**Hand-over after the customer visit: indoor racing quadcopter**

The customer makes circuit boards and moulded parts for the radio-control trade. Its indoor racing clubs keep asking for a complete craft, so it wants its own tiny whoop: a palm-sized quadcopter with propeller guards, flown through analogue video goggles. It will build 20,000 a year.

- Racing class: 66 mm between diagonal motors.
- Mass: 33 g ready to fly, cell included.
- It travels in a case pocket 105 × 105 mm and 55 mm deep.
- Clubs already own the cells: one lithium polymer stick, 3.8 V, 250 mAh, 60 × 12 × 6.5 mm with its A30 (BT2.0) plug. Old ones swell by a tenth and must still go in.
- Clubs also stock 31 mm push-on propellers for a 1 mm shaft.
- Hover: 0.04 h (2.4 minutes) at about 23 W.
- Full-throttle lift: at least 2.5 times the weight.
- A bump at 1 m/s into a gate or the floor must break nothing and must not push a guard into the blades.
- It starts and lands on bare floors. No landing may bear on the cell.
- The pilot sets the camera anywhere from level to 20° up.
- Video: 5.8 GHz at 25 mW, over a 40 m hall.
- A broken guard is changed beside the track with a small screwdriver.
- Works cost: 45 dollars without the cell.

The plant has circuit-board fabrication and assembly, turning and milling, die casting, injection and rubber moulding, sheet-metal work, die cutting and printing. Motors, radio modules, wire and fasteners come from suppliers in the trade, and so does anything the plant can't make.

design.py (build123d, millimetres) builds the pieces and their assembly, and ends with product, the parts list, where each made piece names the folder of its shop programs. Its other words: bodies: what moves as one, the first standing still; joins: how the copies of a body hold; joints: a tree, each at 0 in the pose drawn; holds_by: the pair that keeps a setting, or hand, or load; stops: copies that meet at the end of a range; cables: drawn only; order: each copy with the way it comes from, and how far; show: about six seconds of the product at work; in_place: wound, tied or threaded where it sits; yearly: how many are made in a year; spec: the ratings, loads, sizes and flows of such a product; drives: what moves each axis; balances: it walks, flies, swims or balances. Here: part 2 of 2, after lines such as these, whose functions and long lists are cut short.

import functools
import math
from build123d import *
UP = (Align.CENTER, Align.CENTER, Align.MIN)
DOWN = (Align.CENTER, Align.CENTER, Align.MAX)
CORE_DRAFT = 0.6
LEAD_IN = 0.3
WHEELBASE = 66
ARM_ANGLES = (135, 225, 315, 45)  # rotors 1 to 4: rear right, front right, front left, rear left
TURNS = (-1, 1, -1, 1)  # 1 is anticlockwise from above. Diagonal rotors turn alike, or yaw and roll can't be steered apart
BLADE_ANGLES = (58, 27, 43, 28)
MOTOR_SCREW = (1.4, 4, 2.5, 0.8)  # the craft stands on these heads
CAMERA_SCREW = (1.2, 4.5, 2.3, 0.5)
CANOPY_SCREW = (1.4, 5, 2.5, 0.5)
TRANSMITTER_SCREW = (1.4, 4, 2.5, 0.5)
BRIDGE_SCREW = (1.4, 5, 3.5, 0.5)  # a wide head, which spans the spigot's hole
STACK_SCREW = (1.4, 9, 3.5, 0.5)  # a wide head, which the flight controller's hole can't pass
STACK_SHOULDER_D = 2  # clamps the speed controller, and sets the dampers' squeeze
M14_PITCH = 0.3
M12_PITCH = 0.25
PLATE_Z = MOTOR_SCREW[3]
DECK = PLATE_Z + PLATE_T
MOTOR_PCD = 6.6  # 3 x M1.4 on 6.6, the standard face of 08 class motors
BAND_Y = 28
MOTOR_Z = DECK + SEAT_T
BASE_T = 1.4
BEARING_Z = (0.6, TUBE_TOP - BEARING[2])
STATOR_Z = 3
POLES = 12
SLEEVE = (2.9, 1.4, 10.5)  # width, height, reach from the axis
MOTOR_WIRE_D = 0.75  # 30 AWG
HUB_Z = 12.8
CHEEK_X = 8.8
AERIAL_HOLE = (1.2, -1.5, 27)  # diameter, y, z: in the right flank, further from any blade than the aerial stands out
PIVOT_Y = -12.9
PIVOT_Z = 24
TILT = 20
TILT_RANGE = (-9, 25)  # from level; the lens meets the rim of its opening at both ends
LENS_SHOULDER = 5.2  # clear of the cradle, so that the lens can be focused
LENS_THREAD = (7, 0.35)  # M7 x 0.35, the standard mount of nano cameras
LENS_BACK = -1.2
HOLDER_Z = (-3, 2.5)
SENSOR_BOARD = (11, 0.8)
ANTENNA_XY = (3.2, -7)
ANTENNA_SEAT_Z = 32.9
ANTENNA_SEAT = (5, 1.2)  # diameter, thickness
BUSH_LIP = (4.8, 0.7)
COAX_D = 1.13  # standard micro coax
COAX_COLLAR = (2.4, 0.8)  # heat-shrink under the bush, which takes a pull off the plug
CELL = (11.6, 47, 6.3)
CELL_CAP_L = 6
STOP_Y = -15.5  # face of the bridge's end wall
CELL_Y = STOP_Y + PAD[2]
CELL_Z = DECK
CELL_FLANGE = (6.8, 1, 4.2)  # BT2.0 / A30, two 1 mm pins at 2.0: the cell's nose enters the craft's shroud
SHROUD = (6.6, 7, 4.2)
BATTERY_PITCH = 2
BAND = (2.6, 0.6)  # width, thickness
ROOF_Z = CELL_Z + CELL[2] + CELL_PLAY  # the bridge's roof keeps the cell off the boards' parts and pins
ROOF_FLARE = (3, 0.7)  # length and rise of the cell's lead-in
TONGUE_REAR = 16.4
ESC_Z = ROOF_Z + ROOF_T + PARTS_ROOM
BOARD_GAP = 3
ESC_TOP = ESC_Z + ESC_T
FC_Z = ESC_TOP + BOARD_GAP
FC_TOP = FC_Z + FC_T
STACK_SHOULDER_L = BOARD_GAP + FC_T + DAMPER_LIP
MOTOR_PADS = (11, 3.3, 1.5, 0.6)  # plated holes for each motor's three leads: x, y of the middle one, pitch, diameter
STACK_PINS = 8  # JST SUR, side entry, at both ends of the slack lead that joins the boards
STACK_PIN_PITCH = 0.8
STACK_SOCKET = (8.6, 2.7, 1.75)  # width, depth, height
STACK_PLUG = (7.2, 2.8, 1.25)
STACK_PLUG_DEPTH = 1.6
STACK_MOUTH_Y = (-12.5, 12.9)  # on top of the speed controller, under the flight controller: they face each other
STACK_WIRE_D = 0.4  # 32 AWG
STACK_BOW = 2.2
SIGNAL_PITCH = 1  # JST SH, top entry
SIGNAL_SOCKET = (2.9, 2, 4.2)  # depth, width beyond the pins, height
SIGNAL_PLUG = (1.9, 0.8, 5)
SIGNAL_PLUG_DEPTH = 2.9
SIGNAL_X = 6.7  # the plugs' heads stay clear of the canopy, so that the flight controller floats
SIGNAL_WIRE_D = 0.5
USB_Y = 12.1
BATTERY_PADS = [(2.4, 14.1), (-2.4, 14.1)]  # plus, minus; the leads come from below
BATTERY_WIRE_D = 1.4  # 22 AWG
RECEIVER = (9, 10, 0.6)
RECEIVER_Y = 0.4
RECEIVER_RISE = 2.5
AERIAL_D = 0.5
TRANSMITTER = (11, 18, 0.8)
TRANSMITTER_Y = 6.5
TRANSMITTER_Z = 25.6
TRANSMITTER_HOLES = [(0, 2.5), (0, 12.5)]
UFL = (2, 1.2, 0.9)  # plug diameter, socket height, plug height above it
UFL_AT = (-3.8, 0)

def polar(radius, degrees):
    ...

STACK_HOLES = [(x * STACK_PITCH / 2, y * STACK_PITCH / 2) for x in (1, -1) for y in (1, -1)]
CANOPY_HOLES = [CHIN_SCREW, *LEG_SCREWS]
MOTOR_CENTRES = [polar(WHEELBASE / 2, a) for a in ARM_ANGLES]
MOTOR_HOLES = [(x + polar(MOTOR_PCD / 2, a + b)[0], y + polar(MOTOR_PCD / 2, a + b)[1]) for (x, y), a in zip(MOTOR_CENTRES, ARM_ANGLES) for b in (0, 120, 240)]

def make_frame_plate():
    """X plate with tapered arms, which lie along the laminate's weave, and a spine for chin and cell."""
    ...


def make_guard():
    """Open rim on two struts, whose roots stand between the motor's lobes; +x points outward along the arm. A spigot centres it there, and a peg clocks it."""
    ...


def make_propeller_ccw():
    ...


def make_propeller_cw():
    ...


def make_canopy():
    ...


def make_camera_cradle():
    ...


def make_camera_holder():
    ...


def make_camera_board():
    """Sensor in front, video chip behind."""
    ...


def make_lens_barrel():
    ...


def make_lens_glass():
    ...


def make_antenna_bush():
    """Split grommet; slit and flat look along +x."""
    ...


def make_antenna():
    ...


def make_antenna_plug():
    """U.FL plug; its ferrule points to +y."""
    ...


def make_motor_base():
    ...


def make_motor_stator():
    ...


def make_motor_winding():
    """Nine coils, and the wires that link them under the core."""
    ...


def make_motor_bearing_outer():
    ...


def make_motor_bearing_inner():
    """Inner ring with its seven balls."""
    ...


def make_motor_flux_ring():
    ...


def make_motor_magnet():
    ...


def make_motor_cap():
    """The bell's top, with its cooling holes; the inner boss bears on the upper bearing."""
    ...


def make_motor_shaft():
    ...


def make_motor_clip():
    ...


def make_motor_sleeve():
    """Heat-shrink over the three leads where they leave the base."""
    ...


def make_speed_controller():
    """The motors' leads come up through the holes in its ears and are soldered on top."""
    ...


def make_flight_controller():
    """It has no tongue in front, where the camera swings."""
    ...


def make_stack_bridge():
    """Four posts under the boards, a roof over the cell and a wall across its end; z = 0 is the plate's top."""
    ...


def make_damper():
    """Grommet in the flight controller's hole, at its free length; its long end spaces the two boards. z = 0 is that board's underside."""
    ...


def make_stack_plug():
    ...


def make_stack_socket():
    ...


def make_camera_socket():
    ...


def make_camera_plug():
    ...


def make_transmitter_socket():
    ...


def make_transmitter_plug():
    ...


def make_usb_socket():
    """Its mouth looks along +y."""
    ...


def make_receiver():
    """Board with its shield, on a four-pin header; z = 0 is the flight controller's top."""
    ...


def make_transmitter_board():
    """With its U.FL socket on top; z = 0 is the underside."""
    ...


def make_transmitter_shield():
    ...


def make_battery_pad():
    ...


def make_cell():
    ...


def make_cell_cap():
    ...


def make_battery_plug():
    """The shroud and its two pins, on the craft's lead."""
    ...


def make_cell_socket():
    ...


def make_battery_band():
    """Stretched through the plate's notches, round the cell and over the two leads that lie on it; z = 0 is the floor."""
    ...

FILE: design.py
# ---------------------------------------------------------------- screws

def screw(size):
    """Pan head with a cross recess; the head bears on z = 0."""
    thread, length, head, height = size
    with BuildPart() as part:
        Cylinder(head / 2, height, align=UP)
        fillet(part.edges().sort_by(Axis.Z)[-1], 0.6 * height)
        Cylinder(thread / 2, length, align=DOWN)
        chamfer(part.edges().sort_by(Axis.Z)[0], 0.15)
        with Locations((0, 0, height)), PolarLocations(0, 2, angular_range=180):
            Box(0.55 * head, 0.14 * head, 0.7 * height, align=DOWN, mode=Mode.SUBTRACT)
    return part.part


def make_motor_screw():
    return screw(MOTOR_SCREW)


def make_camera_screw():
    return screw(CAMERA_SCREW)


def make_canopy_screw():
    return screw(CANOPY_SCREW)


def make_transmitter_screw():
    return screw(TRANSMITTER_SCREW)


def make_stack_screw():
    plain = screw(STACK_SCREW)
    with BuildPart() as part:
        add(plain)
        Cylinder(STACK_SHOULDER_D / 2, STACK_SHOULDER_L, align=DOWN)
    return part.part


def make_bridge_screw():
    return screw(BRIDGE_SCREW)


# ---------------------------------------------------------------- places

FLIP = Rot(180, 0, 0)
QUADRANTS = [(round(math.copysign(1, x)), round(math.copysign(1, y))) for x, y in MOTOR_CENTRES]
GUARDS = [Location((*at, DECK), (0, 0, a)) for at, a in zip(MOTOR_CENTRES, ARM_ANGLES)]
STATORS = [Location((*at, MOTOR_Z), (0, 0, a)) for at, a in zip(MOTOR_CENTRES, ARM_ANGLES)]
ROTORS = [Location((*at, MOTOR_Z), (0, 0, a)) for at, a in zip(MOTOR_CENTRES, BLADE_ANGLES)]
PROPELLERS = [rotor * Pos(0, 0, HUB_Z - MOTOR_Z) for rotor in ROTORS]
CAMERA = Location((0, PIVOT_Y, PIVOT_Z), (90 - TILT, 0, 0))
CHEEKS = [Location((side * CHEEK_X, PIVOT_Y, PIVOT_Z), (0, 90 * side, 0)) for side in (1, -1)]
ANTENNA = Pos(*ANTENNA_XY, ANTENNA_SEAT_Z)
CELL_AT = Pos(0, CELL_Y, CELL_Z)
PAD_AT = Location((0, STOP_Y, ROOF_Z), (CORE_DRAFT - 90, 0, 0)) * Pos(0, (ROOF_Z - DECK) / 2, 0)
STACK_SOCKETS = [Pos(0, STACK_MOUTH_Y[0], ESC_TOP), Pos(0, STACK_MOUTH_Y[1], FC_Z) * FLIP]
CAMERA_SOCKET = Pos(-SIGNAL_X, 0, FC_TOP)
TRANSMITTER_SOCKET = Rot(0, 0, 180) * CAMERA_SOCKET  # turned half round, so its pin 1, the 5 V, is in front

if __name__ == "__main__":
    base, winding, sleeve, flux_ring, magnet = make_motor_base(), make_motor_winding(), make_motor_sleeve(), make_motor_flux_ring(), make_motor_magnet()
    cap, shaft, clip, outer_ring, inner_ring = make_motor_cap(), make_motor_shaft(), make_motor_clip(), make_motor_bearing_outer(), make_motor_bearing_inner()
    motor_screw, damper = make_motor_screw(), make_damper()
    assembly = Compound(children=[
        Pos(0, 0, PLATE_Z) * make_frame_plate(),  # Frame plate-1
        *[GUARDS[k] * make_guard() for k in (1, 2)],  # Front guard
        *[GUARDS[k] * make_guard() for k in (0, 3)],  # Rear guard
        *[at * base for at in STATORS],  # Motor base
        *[at * make_motor_stator() for at in STATORS],  # Motor stator
        *[at * winding for at in STATORS],  # Motor winding
        *[at * sleeve for at in STATORS],  # Motor sleeve
        *[at * Pos(0, 0, z) * outer_ring for at in STATORS for z in BEARING_Z],  # Motor bearing outer
        *[at * Pos(0, 0, z) * inner_ring for at in ROTORS for z in BEARING_Z],  # Motor bearing inner
        *[at * shaft for at in ROTORS],  # Motor shaft
        *[at * clip for at in ROTORS],  # Motor clip
        *[at * cap for at in ROTORS],  # Motor cap
        *[at * flux_ring for at in ROTORS],  # Motor flux ring
        *[at * Rot(0, 0, 360 * k / POLES) * magnet for at in ROTORS for k in range(POLES)],  # Motor magnet
        *[Pos(*at, PLATE_Z) * FLIP * motor_screw for at in MOTOR_HOLES],  # Motor screw
        *[PROPELLERS[k] * make_propeller_ccw() for k in (1, 3)],  # Propeller CCW
        *[PROPELLERS[k] * make_propeller_cw() for k in (0, 2)],  # Propeller CW
        Pos(0, 0, DECK) * make_stack_bridge(),  # Stack bridge-1
        *[Pos(*at, PLATE_Z) * FLIP * make_bridge_screw() for at in STACK_HOLES],  # Bridge screw
        Pos(0, 0, ESC_Z) * make_speed_controller(),  # Speed controller-1
        *[at * make_stack_socket() for at in STACK_SOCKETS],  # Stack socket
        *[at * make_stack_plug() for at in STACK_SOCKETS],  # Stack plug
        *[Pos(*at, FC_Z) * damper for at in STACK_HOLES],  # Damper
        Pos(0, 0, FC_Z) * make_flight_controller(),  # Flight controller-1
        *[Pos(*at, ESC_TOP + STACK_SHOULDER_L) * make_stack_screw() for at in STACK_HOLES],  # Stack screw
        Pos(0, USB_Y, FC_TOP) * make_usb_socket(),  # USB socket-1
        Pos(0, 0, FC_TOP) * make_receiver(),  # Receiver-1
        CAMERA_SOCKET * make_camera_socket(),  # Camera socket-1
        CAMERA_SOCKET * make_camera_plug(),  # Camera plug-1
        TRANSMITTER_SOCKET * make_transmitter_socket(),  # Transmitter socket-1
        TRANSMITTER_SOCKET * make_transmitter_plug(),  # Transmitter plug-1
        Location() * make_canopy(),  # Canopy-1
        *[Pos(*at, PLATE_Z) * FLIP * make_canopy_screw() for at in CANOPY_HOLES],  # Canopy screw
        CAMERA * make_camera_cradle(),  # Camera cradle-1
        CAMERA * make_camera_holder(),  # Camera holder-1
        CAMERA * make_camera_board(),  # Camera board-1
        CAMERA * make_lens_barrel(),  # Lens barrel-1
        CAMERA * make_lens_glass(),  # Lens glass-1
        *[at * make_camera_screw() for at in CHEEKS],  # Camera screw
        Pos(0, 0, TRANSMITTER_Z) * make_transmitter_board(),  # Transmitter board-1
        Pos(0, 0, TRANSMITTER_Z) * make_transmitter_shield(),  # Transmitter shield-1
        *[Pos(*at, TRANSMITTER_Z) * FLIP * make_transmitter_screw() for at in TRANSMITTER_HOLES],  # Transmitter screw
        ANTENNA * make_antenna_bush(),  # Antenna bush-1
        ANTENNA * make_antenna(),  # Antenna-1
        Pos(*UFL_AT, TRANSMITTER_Z + TRANSMITTER[2]) * make_antenna_plug(),  # Antenna plug-1
        PAD_AT * make_battery_pad(),  # Battery pad-1
        CELL_AT * make_cell(),  # Cell-1
        CELL_AT * make_cell_cap(),  # Cell cap-1
        CELL_AT * make_cell_socket(),  # Cell socket-1
        CELL_AT * make_battery_plug(),  # Battery plug-1
        Pos(0, BAND_Y, 0) * make_battery_band(),  # Battery band-1
    ])


# ---------------------------------------------------------------- product

def copies(name, count, first=1):
    return [f"{name}-{first + k}" for k in range(count)]


def stator_parts(k):
    return [f"Motor {name}-{k + 1}" for name in ("base", "stator", "winding", "sleeve")] + copies("Motor bearing outer", 2, 2 * k + 1)


def rotor_parts(k):
    return [f"Motor {name}-{k + 1}" for name in ("shaft", "clip", "cap", "flux ring")] + copies("Motor bearing inner", 2, 2 * k + 1) + copies("Motor magnet", POLES, POLES * k + 1)


def bought_screw(name, size, pitch, finish, plain=0):
    return {"bought": f"{name} M{size[0]}x{size[1]}, cross recess", "material": "steel", "finish": finish,
            "threads": [{"male": True, "d": size[0], "pitch": pitch, "from": [0, 0, -plain], "to": [0, 0, -size[1]]}]}


def lead(size, finish, *stations):
    return {"d": size, "finish": finish, "through": [[body, list(at), list(way)] for body, at, way in stations]}


def motor_lead(k, n):
    """Phase n (-1, 0, 1) of motor k: out of the sleeve, in along the arm, round in a loop and up to its hole in the speed controller."""
    sx, sy = QUADRANTS[k]
    start, step = (WHEELBASE / 2 - SLEEVE[2]) / math.sqrt(2), n * (MOTOR_WIRE_D + 0.05)
    x, y, pitch, _ = MOTOR_PADS
    way = [((start + 0.7 * step, start - 0.7 * step, MOTOR_Z + SLEEVE[1] / 2), (-1, -1, 0)),
           ((12.9 + 1.3 * step, 12, 4.7 - 0.2 * step), (0, -1, 0.25)),
           ((15 + 0.5 * step, 9.2 + 0.3 * step, 5.8 - step), (1.3, -0.8, 0.3)),
           ((16.3 - 0.2 * step, 5.9 - 1.4 * step, 8.6 - 0.2 * step), (-0.15, -1, 0.6)),
           ((x, y - n * pitch, ESC_Z - MOTOR_WIRE_D / 2), (-1, 0, 0.4))]
    return lead(MOTOR_WIRE_D, "#625e88 rubber", *[("frame", (sx * p[0], sy * p[1], p[2]), (sx * d[0], sy * d[1], d[2])) for p, d in way])


def battery_lead(side, finish):
    """From under the speed controller through the bridge's clip, along the cell under the band, well below the blades, and round into the plug."""
    x, y = BATTERY_PADS[side < 0]
    half, pin, loop = BATTERY_WIRE_D / 2, side * BATTERY_PITCH / 2, 3 * BATTERY_WIRE_D
    tail, level = CELL_Y + CELL[1] + CELL_CAP_L + CELL_FLANGE[1] + SHROUD[1], CELL_Z + CELL[2] / 2
    return lead(BATTERY_WIRE_D, finish, ("frame", (x, y, ESC_Z - half), BEHIND), ("frame", (x, TONGUE_REAR, ESC_Z - half), (0, 1, 0.1)),
                ("frame", (x, TONGUE_REAR + ROOF_FLARE[0], ESC_Z - half + ROOF_FLARE[1]), (0, 1, 0.1)),
                ("frame", (pin, BAND_Y - BAND[0] / 2, CELL_Z + CELL[2] + half), BEHIND), ("frame", (pin, CELL_Y + CELL[1] + CELL_CAP_L / 2, CELL_Z + CELL[2] + half), BEHIND),
                ("frame", (pin, tail, level + 2 * loop), BEHIND), ("frame", (pin, tail + loop, level + loop), BELOW), ("frame", (pin, tail, level), (0, -1, 0)))


def stack_lead(n, finish):
    """Between the boards from plug to plug, bowed aside so that the flight controller floats."""
    x, out, rise = (n - (STACK_PINS - 1) / 2) * STACK_PIN_PITCH, STACK_PLUG[1] - STACK_PLUG_DEPTH, STACK_SOCKET[2] / 2
    front, rear, middle = STACK_MOUTH_Y[0] + out, STACK_MOUTH_Y[1] - out, ESC_TOP + BOARD_GAP / 2
    bows = [("frame", (x + side * STACK_BOW, front + (rear - front) * share, middle), BEHIND) for side, share in ((1, 0.3), (-1, 0.7))]
    return lead(STACK_WIRE_D, finish, ("frame", (x, front, ESC_TOP + rise), BEHIND), *bows, ("frame", (x, rear, FC_Z - rise), BEHIND))


PLUG_TOP = FC_TOP + SIGNAL_SOCKET[2] - SIGNAL_PLUG_DEPTH + SIGNAL_PLUG[2]
LOOP_Z = PLUG_TOP - 0.5  # the leads' way between receiver and transmitter


def service_loop(side, across):
    """From a signal plug back under the transmitter and forward again, so that the canopy lifts 20 mm and the plug can be pulled."""
    level = LOOP_Z + 0.55 * across
    return [("frame", (side * SIGNAL_X, -across * SIGNAL_PITCH, PLUG_TOP), ABOVE),
            ("frame", (side * (5.9 + 0.3 * across), 3 + 0.1 * across, PLUG_TOP + 1.8 + 0.3 * across), (-side, 1, -0.1)),
            ("frame", (side * 6, 9, level), (0, 1, -0.1)),
            ("frame", (side * 3.6, 11.6, level - 0.4), (-side, 0, 0)),
            ("frame", (side * 1.2, 9, level - 0.6), (0, -1, 0))]


def camera_lead(n, finish):
    pad = (CAMERA * Pos(-2.4 + n * SIGNAL_PITCH, 2.8, HOLDER_Z[0] - SENSOR_BOARD[1])).position
    level, rise = polar(1, TILT)
    return lead(SIGNAL_WIRE_D, finish, *service_loop(-1, n), ("frame", (-2 + 0.6 * n, -1, LOOP_Z + 0.4 + 0.3 * n), (0, -1, 0.15)), ("camera", tuple(pad), (0, -level, rise)))


def transmitter_lead(n, finish):
    x, y = 3 + n * SIGNAL_PITCH, TRANSMITTER_Y - TRANSMITTER[1] / 2 + 1
    return lead(SIGNAL_WIRE_D, finish, *service_loop(1, n), ("frame", (x - 0.3 * n - 0.3, y + 3, LOOP_Z + 0.4 + 0.2 * n), (0.1, -1, 0.1)), ("frame", (x, y, TRANSMITTER_Z), ABOVE))


def antenna_lead():
    """Down through the bush and round the transmitter's front boss, long enough to be plugged in outside the canopy."""
    level, turn = TRANSMITTER_Z + TRANSMITTER[2] + UFL[1] + UFL[2] - COAX_D / 2, -UFL_AT[0]
    return lead(COAX_D, "black rubber", ("frame", (*ANTENNA_XY, ANTENNA_SEAT_Z - ANTENNA_SEAT[1] - BUSH_LIP[1] - COAX_COLLAR[1]), BELOW),
                ("frame", (ANTENNA_XY[0], ANTENNA_XY[1] + turn, level - 0.9), BEHIND), ("frame", (turn, 6, level), BEHIND), ("frame", (0, 6 + turn, level), (-1, 0, 0)),
                ("frame", (-turn, 6, level), (0, -1, 0)), ("frame", (UFL_AT[0], UFL_AT[1] + UFL[0] + LEAD_IN, level), (0, -1, 0)))


def receiver_aerial():
    """A quarter wave of wire: across the receiver, up inside the right flank, out through its hole and up beside the roof."""
    x, y, z = RECEIVER[0] / 2 - 1, RECEIVER_Y - RECEIVER[1] / 2 + LEAD_IN, FC_TOP + RECEIVER_RISE + RECEIVER[2] + AERIAL_D / 2
    _, hole_y, hole_z = AERIAL_HOLE
    return lead(AERIAL_D, "#d9d4c8 plastic", ("frame", (x, y, z), (-1, 0, 0)), ("frame", (-x, y, z), (-1, 0, 0)), ("frame", (-6.1, y + 1, 24), (0, 0.4, 1)),
                ("frame", (-7.6, hole_y, hole_z), (-1, 0, 0.5)), ("frame", (-9.2, hole_y, 29.6), ABOVE), ("frame", (-5.6, hole_y, 38.3), (0.5, 0, 1)))


MOTOR = "brushless outrunner motor 0802 22000KV, 4.35 V 5.8 A 23 W"
PROPELLER = "push-on propeller 31 mm, 4 blades, for a 1 mm shaft"
NANO_CAMERA = "nano FPV camera module 1200 TVL, M7 holder, 5 V 0.4 W"
LENS = "M7 lens 1.8 mm, 165 degrees"
VIDEO_TRANSMITTER = "video transmitter module 5.8 GHz 25 mW, 5 V 1 W"
LIPO = "lithium polymer cell 1S 3.8 V 250 mAh 60C, 120C burst, with A30 socket"
PROPELLER_NAMES = ("Propeller CW-1", "Propeller CCW-1", "Propeller CW-2", "Propeller CCW-2")
CAMERA_PARTS = ["Camera cradle-1", "Camera holder-1", "Camera board-1", "Lens barrel-1", "Lens glass-1", *copies("Camera screw", 2)]
SIGHT = [0, -polar(1, TILT)[0], polar(1, TILT)[1]]
ABOVE, BELOW, BEHIND = [0, 0, 1], [0, 0, -1], [0, 1, 0]


def spin(*degrees):
    return {f"rotor {k + 1}": TURNS[k] * angle for k, angle in enumerate(degrees)}


product = {
    "name": "66 mm brushless micro FPV quadcopter",
    "yearly": 20000,
    "pieces": {
        "Frame plate": {"folder": "frame_plate", "material": "FR4", "finish": "#1b1b1d plastic"},  # bare glass-epoxy (G10), its arms sized to take the same blow as carbon laminate of 1.5 x 4.6
        "Front guard": {"folder": "guard", "material": "PC", "finish": "translucent #3a352c plastic"},
        "Rear guard": {"folder": "guard", "material": "PC", "finish": "translucent #f2666e plastic"},
        "Canopy": {"folder": "canopy", "material": "PC", "finish": "translucent #d01824 plastic"},
        "Camera cradle": {"folder": "camera_cradle", "material": "PC", "finish": "#c40c1c plastic"},
        "Propeller CCW": {"bought": f"{PROPELLER}, anticlockwise", "material": "PC", "finish": "translucent #ea3a30 plastic", "grams": 0.3},
        "Propeller CW": {"bought": f"{PROPELLER}, clockwise", "material": "PC", "finish": "translucent #ea3a30 plastic", "grams": 0.3},
        "Stack bridge": {"folder": "stack_bridge", "material": "PA6", "finish": "#efe8dc plastic"},
        "Damper": {"folder": "damper", "material": "silicone", "finish": "#8a1418 rubber"},
        "Antenna bush": {"folder": "antenna_bush", "material": "silicone", "finish": "#8a1418 rubber"},
        "Battery pad": {"folder": "battery_pad", "material": "foam", "finish": "black rubber"},
        "Speed controller": {"folder": "speed_controller", "material": "FR4", "finish": "#17181a plastic"},
        "Flight controller": {"folder": "flight_controller", "material": "FR4", "finish": "#17181a plastic"},
        # The motor's base is anodised, its stator epoxy-coated, and its magnets are neodymium
        "Motor base": {"bought": MOTOR, "material": "aluminium", "finish": "#2e2e32 paint", "grams": 0.2,
                       "threads": [{"male": False, "d": MOTOR_SCREW[0], "pitch": M14_PITCH, "from": [*polar(MOTOR_PCD / 2, a), 0], "to": [*polar(MOTOR_PCD / 2, a), BASE_T]} for a in (0, 120, 240)]},
        "Motor stator": {"bought": MOTOR, "material": "steel", "finish": "#2f5d4a paint", "grams": 0.34},
        "Motor winding": {"bought": MOTOR, "material": "copper", "finish": "copper", "grams": 0.3},
        "Motor sleeve": {"bought": MOTOR, "material": "rubber", "finish": "black rubber", "grams": 0.1},
        "Motor bearing outer": {"bought": MOTOR, "material": "steel", "finish": "steel", "grams": 0.02},
        "Motor bearing inner": {"bought": MOTOR, "material": "steel", "finish": "steel", "grams": 0.01},
        "Motor shaft": {"bought": MOTOR, "material": "steel", "finish": "steel", "grams": 0.08},
        "Motor clip": {"bought": MOTOR, "material": "brass", "finish": "brass", "grams": 0.004},
        "Motor cap": {"bought": MOTOR, "material": "aluminium", "finish": "aluminium", "grams": 0.14},
        "Motor flux ring": {"bought": MOTOR, "material": "steel", "finish": "#121214 paint", "grams": 0.33},
        "Motor magnet": {"bought": MOTOR, "material": "steel", "finish": "chrome", "grams": 0.025},
        "Stack socket": {"bought": "JST SUR socket SM08B, 8 pins at 0.8 mm, surface mount", "material": "PA6", "finish": "#e9dfba plastic", "grams": 0.05},
        "Stack plug": {"bought": "JST SUR plug 08SUR-32S, 8 pins at 0.8 mm", "material": "PA6", "finish": "#f3f0e4 plastic", "grams": 0.04},
        "USB socket": {"bought": "USB micro-B socket", "material": "steel", "finish": "steel", "grams": 0.2},
        "Camera socket": {"bought": "JST SH socket BM03B, 3 pins at 1.0 mm", "material": "PA6", "finish": "#e9dfba plastic", "grams": 0.06},
        "Camera plug": {"bought": "JST SH plug SHR-03V, 3 pins at 1.0 mm", "material": "PA6", "finish": "#f3f0e4 plastic", "grams": 0.04},
        "Transmitter socket": {"bought": "JST SH socket BM04B, 4 pins at 1.0 mm", "material": "PA6", "finish": "#e9dfba plastic", "grams": 0.07},
        "Transmitter plug": {"bought": "JST SH plug SHR-04V, 4 pins at 1.0 mm", "material": "PA6", "finish": "#f3f0e4 plastic", "grams": 0.05},
        "Receiver": {"bought": "radio control receiver module 2.4 GHz, 5 V 0.2 W, on a pin header", "material": "FR4", "finish": "#1d5a34 plastic", "grams": 0.5},
        "Camera holder": {"bought": NANO_CAMERA, "material": "ABS", "finish": "black plastic", "grams": 0.2,
                          "threads": [{"male": False, "d": LENS_THREAD[0], "pitch": LENS_THREAD[1], "from": [0, 0, HOLDER_Z[1]], "to": [0, 0, HOLDER_Z[0]]}]},
        "Camera board": {"bought": NANO_CAMERA, "material": "FR4", "finish": "#17181a plastic", "grams": 0.6},
        "Lens barrel": {"bought": LENS, "material": "ABS", "finish": "#141416 plastic", "grams": 0.8,
                        "threads": [{"male": True, "d": LENS_THREAD[0], "pitch": LENS_THREAD[1], "from": [0, 0, LENS_SHOULDER], "to": [0, 0, LENS_BACK]}]},
        "Lens glass": {"bought": LENS, "material": "glass", "finish": "#2c2a30 plastic", "grams": 0.2},
        "Transmitter board": {"bought": VIDEO_TRANSMITTER, "material": "FR4", "finish": "#17181a plastic", "grams": 0.6},
        "Transmitter shield": {"bought": VIDEO_TRANSMITTER, "material": "steel", "finish": "steel", "grams": 0.3},
        "Antenna": {"bought": "sleeve dipole antenna 5.8 GHz on 1.13 coax", "material": "brass", "finish": "black rubber", "grams": 0.6},
        "Antenna plug": {"bought": "U.FL coaxial plug", "material": "brass", "finish": "brass", "grams": 0.03},
        # The cell is a wrapped foil pouch with a moulded head
        "Cell": {"bought": LIPO, "material": "aluminium", "finish": "aluminium", "grams": 6.3},
        "Cell cap": {"bought": LIPO, "material": "ABS", "finish": "black plastic", "grams": 0.3},
        "Cell socket": {"bought": LIPO, "material": "PA6", "finish": "#f3f0e4 plastic", "grams": 0.15},
        "Battery plug": {"bought": "A30 (BT2.0) plug, 2 solid pins at 2.0 mm, 15 A lasting, 30 A burst", "material": "PA6", "finish": "#f3f0e4 plastic", "grams": 0.15},
        "Battery band": {"bought": "rubber band 8 x 2.6", "material": "rubber", "finish": "black rubber", "grams": 0.07},
        "Motor screw": bought_screw("pan head screw with locking patch", MOTOR_SCREW, M14_PITCH, "blackened steel"),
        "Stack screw": bought_screw("thread-forming shoulder screw", STACK_SCREW, -M14_PITCH, "blackened steel", STACK_SHOULDER_L),
        "Bridge screw": bought_screw("thread-forming wafer head screw", BRIDGE_SCREW, -M14_PITCH, "blackened steel"),
        "Camera screw": bought_screw("thread-forming pan head screw", CAMERA_SCREW, -M12_PITCH, "chrome"),
        "Canopy screw": bought_screw("thread-forming wafer head screw", CANOPY_SCREW, -M14_PITCH, "blackened steel"),
        "Transmitter screw": bought_screw("thread-forming wafer head screw", TRANSMITTER_SCREW, -M14_PITCH, "blackened steel"),
    },
    "bodies": {"frame": ["Frame plate-1"], **{f"rotor {k + 1}": [*rotor_parts(k), PROPELLER_NAMES[k]] for k in range(4)}, "camera": CAMERA_PARTS},
    "joins": [
        *[[PROPELLER_NAMES[k], f"Motor shaft-{k + 1}", "press"] for k in range(4)],
        ["Stack socket-1", "Speed controller-1", "solder"],
        *[[part, "Flight controller-1", "solder"] for part in ("Stack socket-2", "USB socket-1", "Camera socket-1", "Transmitter socket-1", "Receiver-1")],
        # Plugs hold by their contacts' springs and a small detent, and are pulled by hand
        *[[f"Stack plug-{k}", f"Stack socket-{k}", "press"] for k in (1, 2)],
        ["Camera plug-1", "Camera socket-1", "press"],
        ["Transmitter plug-1", "Transmitter socket-1", "press"],
        ["Antenna plug-1", "Transmitter board-1", "press"],
        ["Battery plug-1", "Cell socket-1", "press"],
        ["Antenna bush-1", "Canopy-1", "press"],  # its lip also catches under the roof
        ["Antenna-1", "Antenna bush-1", "press"],  # its collar also catches under the bush
        ["Camera holder-1", "Camera cradle-1", "glue"],  # the lens is then focused in its thread and locked with a drop of the same
        ["Battery pad-1", "Stack bridge-1", "glue"],
        ["Cell cap-1", "Cell-1", "glue"],
        ["Cell socket-1", "Cell cap-1", "glue"],
        ["Lens glass-1", "Lens barrel-1", "glue"],
        ["Battery band-1", "Cell-1", "tie"],  # an endless rubber band, stretched round cell and plate
        ["Battery band-1", "Frame plate-1", "tie"],
    ],
    "joints": [
        *[{"name": f"rotor {k + 1}", "type": "hinge", "on": "frame", "moves": f"rotor {k + 1}", "at": [*MOTOR_CENTRES[k], MOTOR_Z + STATOR_Z], "axis": ABOVE} for k in range(4)],
        {"name": "camera tilt", "type": "hinge", "on": "frame", "moves": "camera", "at": [0, PIVOT_Y, PIVOT_Z], "axis": [-1, 0, 0],
         "range": [TILT_RANGE[0] - TILT, TILT_RANGE[1] - TILT], "holds_by": ["Camera cradle-1", "Canopy-1"]},  # clamped by the two screws, which are loosened to tilt it
    ],
    "stops": [{"joint": "camera tilt", "at": end - TILT, "between": ["Lens barrel-1", "Canopy-1"]} for end in TILT_RANGE],
    # 0.43 mN m per ampere: 3.5 A lasting, 5 A at full throttle, 55,000 rpm under load
    "drives": [{"joint": f"rotor {k + 1}", "by": [f"Motor stator-{k + 1}", f"Motor flux ring-{k + 1}"], "rated": 0.0015, "peak": 0.0022, "speed": 330000} for k in range(4)],
    "balances": True,

    # Rails
    #   VBAT  3.5 to 4.35 V from the cell, 6 A in a hover, 20 A peak: battery plug, two 22 AWG leads, the speed controller's bridges and their controllers; 0.9 A on to the flight controller by two pairs of the stack lead
    #   +5V   0.5 A from the flight controller's step-up, behind a 2 A fuse: camera, video transmitter, receiver
    #   +3V3  0.15 A from its regulator: processor, gyro, display chip
    # Motors 1 to 4: one three-phase MOSFET bridge each on the speed controller, 12 A parts for 5 A; the motor's own three 30 AWG leads, soldered to it; throttle by DShot over the stack lead, through 1k
    # Rotor position: a back-EMF divider on each of the same three leads, compared with their star point. There is no encoder, brake or fan
    # Gyro, cell voltage and USB, whose data lines pass a TVS array: on the flight controller. Receiver: UART 1, on its own header, with a wire aerial
    # Camera: 5 V, ground and video to the display chip. Transmitter, pins 1 to 4: 5 V (red), ground (black), video with text (yellow), UART 2 (blue); coax to the antenna
    # Cell: as is usual in this class it has no cut-off, and the motor rail no fuse; the pilot is warned at 3.5 V, and charges it off the craft
    # Stop: disarming or loss of the link shuts all four bridges; pulling the battery plug cuts every rail
    "cables": [
        *[motor_lead(k, n) for k in range(4) for n in (-1, 0, 1)],
        battery_lead(1, "red rubber"),
        battery_lead(-1, "black rubber"),
        *[stack_lead(n, f"{colour} rubber") for n, colour in enumerate(("red", "red", "white", "white", "white", "white", "black", "black"))],
        *[camera_lead(n, f"{colour} rubber") for n, colour in ((-1, "red"), (0, "black"), (1, "yellow"))],
        *[transmitter_lead(n, f"{colour} rubber") for n, colour in ((1.5, "red"), (0.5, "black"), (-0.5, "yellow"), (-1.5, "blue"))],
        receiver_aerial(),
        antenna_lead(),
    ],
    "order": [
        {"put": ["Frame plate-1"]},
        {"put": [*copies("Front guard", 2), *copies("Rear guard", 2)], "from": ABOVE, "travel": 20},
        *[{"put": stator_parts(k) + rotor_parts(k), "from": ABOVE, "travel": 25} for k in range(4)],
        {"put": copies("Motor screw", 12), "from": BELOW, "travel": 8},
        {"group": "bridge", "steps": [
            {"put": ["Stack bridge-1"]},
            {"put": ["Battery pad-1"], "path": [[0, 3, 0], [0, 0, -10]]}]},
        {"put": ["@bridge"], "from": ABOVE, "travel": 20},
        {"put": copies("Bridge screw", 4), "from": BELOW, "travel": 8},
        {"group": "speed controller", "steps": [
            {"put": ["Speed controller-1"]},
            {"put": ["Stack socket-1"], "from": ABOVE, "travel": 8}]},
        {"put": ["@speed controller"], "from": ABOVE, "travel": 20},
        {"put": ["Stack plug-1"], "path": [[0, STACK_PLUG_DEPTH + 0.1, 0], [0, 0, 8]]},
        {"group": "flight controller", "steps": [
            {"put": ["Flight controller-1"]},
            {"put": ["Stack socket-2"], "from": BELOW, "travel": 8},
            {"put": ["USB socket-1", "Camera socket-1", "Transmitter socket-1", "Receiver-1"], "from": ABOVE, "travel": 8},
            {"put": copies("Damper", 4), "from": BELOW, "travel": 8},
            {"put": ["Stack plug-2"], "path": [[0, -STACK_PLUG_DEPTH - 0.1, 0], [0, 0, -8]]}]},  # with the board held up on its lead
        {"put": ["@flight controller"], "from": ABOVE, "travel": 15},
        {"put": copies("Stack screw", 4), "from": ABOVE, "travel": 12},
        {"put": ["Camera plug-1", "Transmitter plug-1"], "from": ABOVE, "travel": 8},
        {"group": "camera", "steps": [
            {"put": ["Camera cradle-1"]},
            {"put": ["Camera holder-1", "Camera board-1"], "from": [-v for v in SIGHT], "travel": 10},
            {"put": ["Lens barrel-1", "Lens glass-1"], "from": SIGHT, "travel": 10}]},
        {"group": "transmitter", "steps": [
            {"put": ["Transmitter board-1", "Transmitter shield-1"]},
            {"put": ["Antenna plug-1"], "from": ABOVE, "travel": 5}]},  # it hangs on the antenna's lead, and goes on once that is through the roof
        {"group": "antenna", "steps": [
            {"put": ["Antenna-1"]},
            {"put": ["Antenna bush-1"], "from": [-1, 0, 0], "travel": 8}]},  # snapped on from the side, once the plug is through the roof
        {"group": "canopy", "steps": [
            {"put": ["Canopy-1"]},
            {"put": ["@camera"], "path": [[0, 8, -3], [0, 0, -32]]},
            *[{"put": [f"Camera screw-{k}"], "from": [side, 0, 0], "travel": 8} for k, side in ((1, 1), (2, -1))],
            {"put": ["@antenna"], "from": ABOVE, "travel": 8},
            {"put": ["@transmitter"], "from": BELOW, "travel": 30},
            {"put": copies("Transmitter screw", 2), "from": BELOW, "travel": 30}]},
        {"put": ["@canopy"], "from": ABOVE, "travel": 30},
        {"put": copies("Canopy screw", 3), "from": BELOW, "travel": 8},
        {"put": list(PROPELLER_NAMES), "from": ABOVE, "travel": 10},
        {"put": ["Cell-1", "Cell cap-1", "Cell socket-1"], "from": BEHIND, "travel": 50},
        {"put": ["Battery band-1"], "in_place": "wound"},  # stretched on over the cell's head
        {"put": ["Battery plug-1"], "from": BEHIND, "travel": 8},
    ],
    "show": [
        {"move": {"camera tilt": -TILT}, "seconds": 0.8},
        {"move": {"camera tilt": 0}, "seconds": 0.7},
        {"move": spin(360, 360, 360, 360), "seconds": 1, "steady": True},
        {"move": spin(1800, 1800, 1800, 1800), "seconds": 1.5, "steady": True},
        {"move": spin(3240, 2520, 3240, 2520), "seconds": 1, "steady": True},
        {"move": spin(4680, 3240, 3960, 3960), "seconds": 1, "steady": True},
    ],
    "spec": {"grams": 33, "volts": 3.8, "watts": 23, "run_hours": 0.04, "size": [91, None, 48]},
}
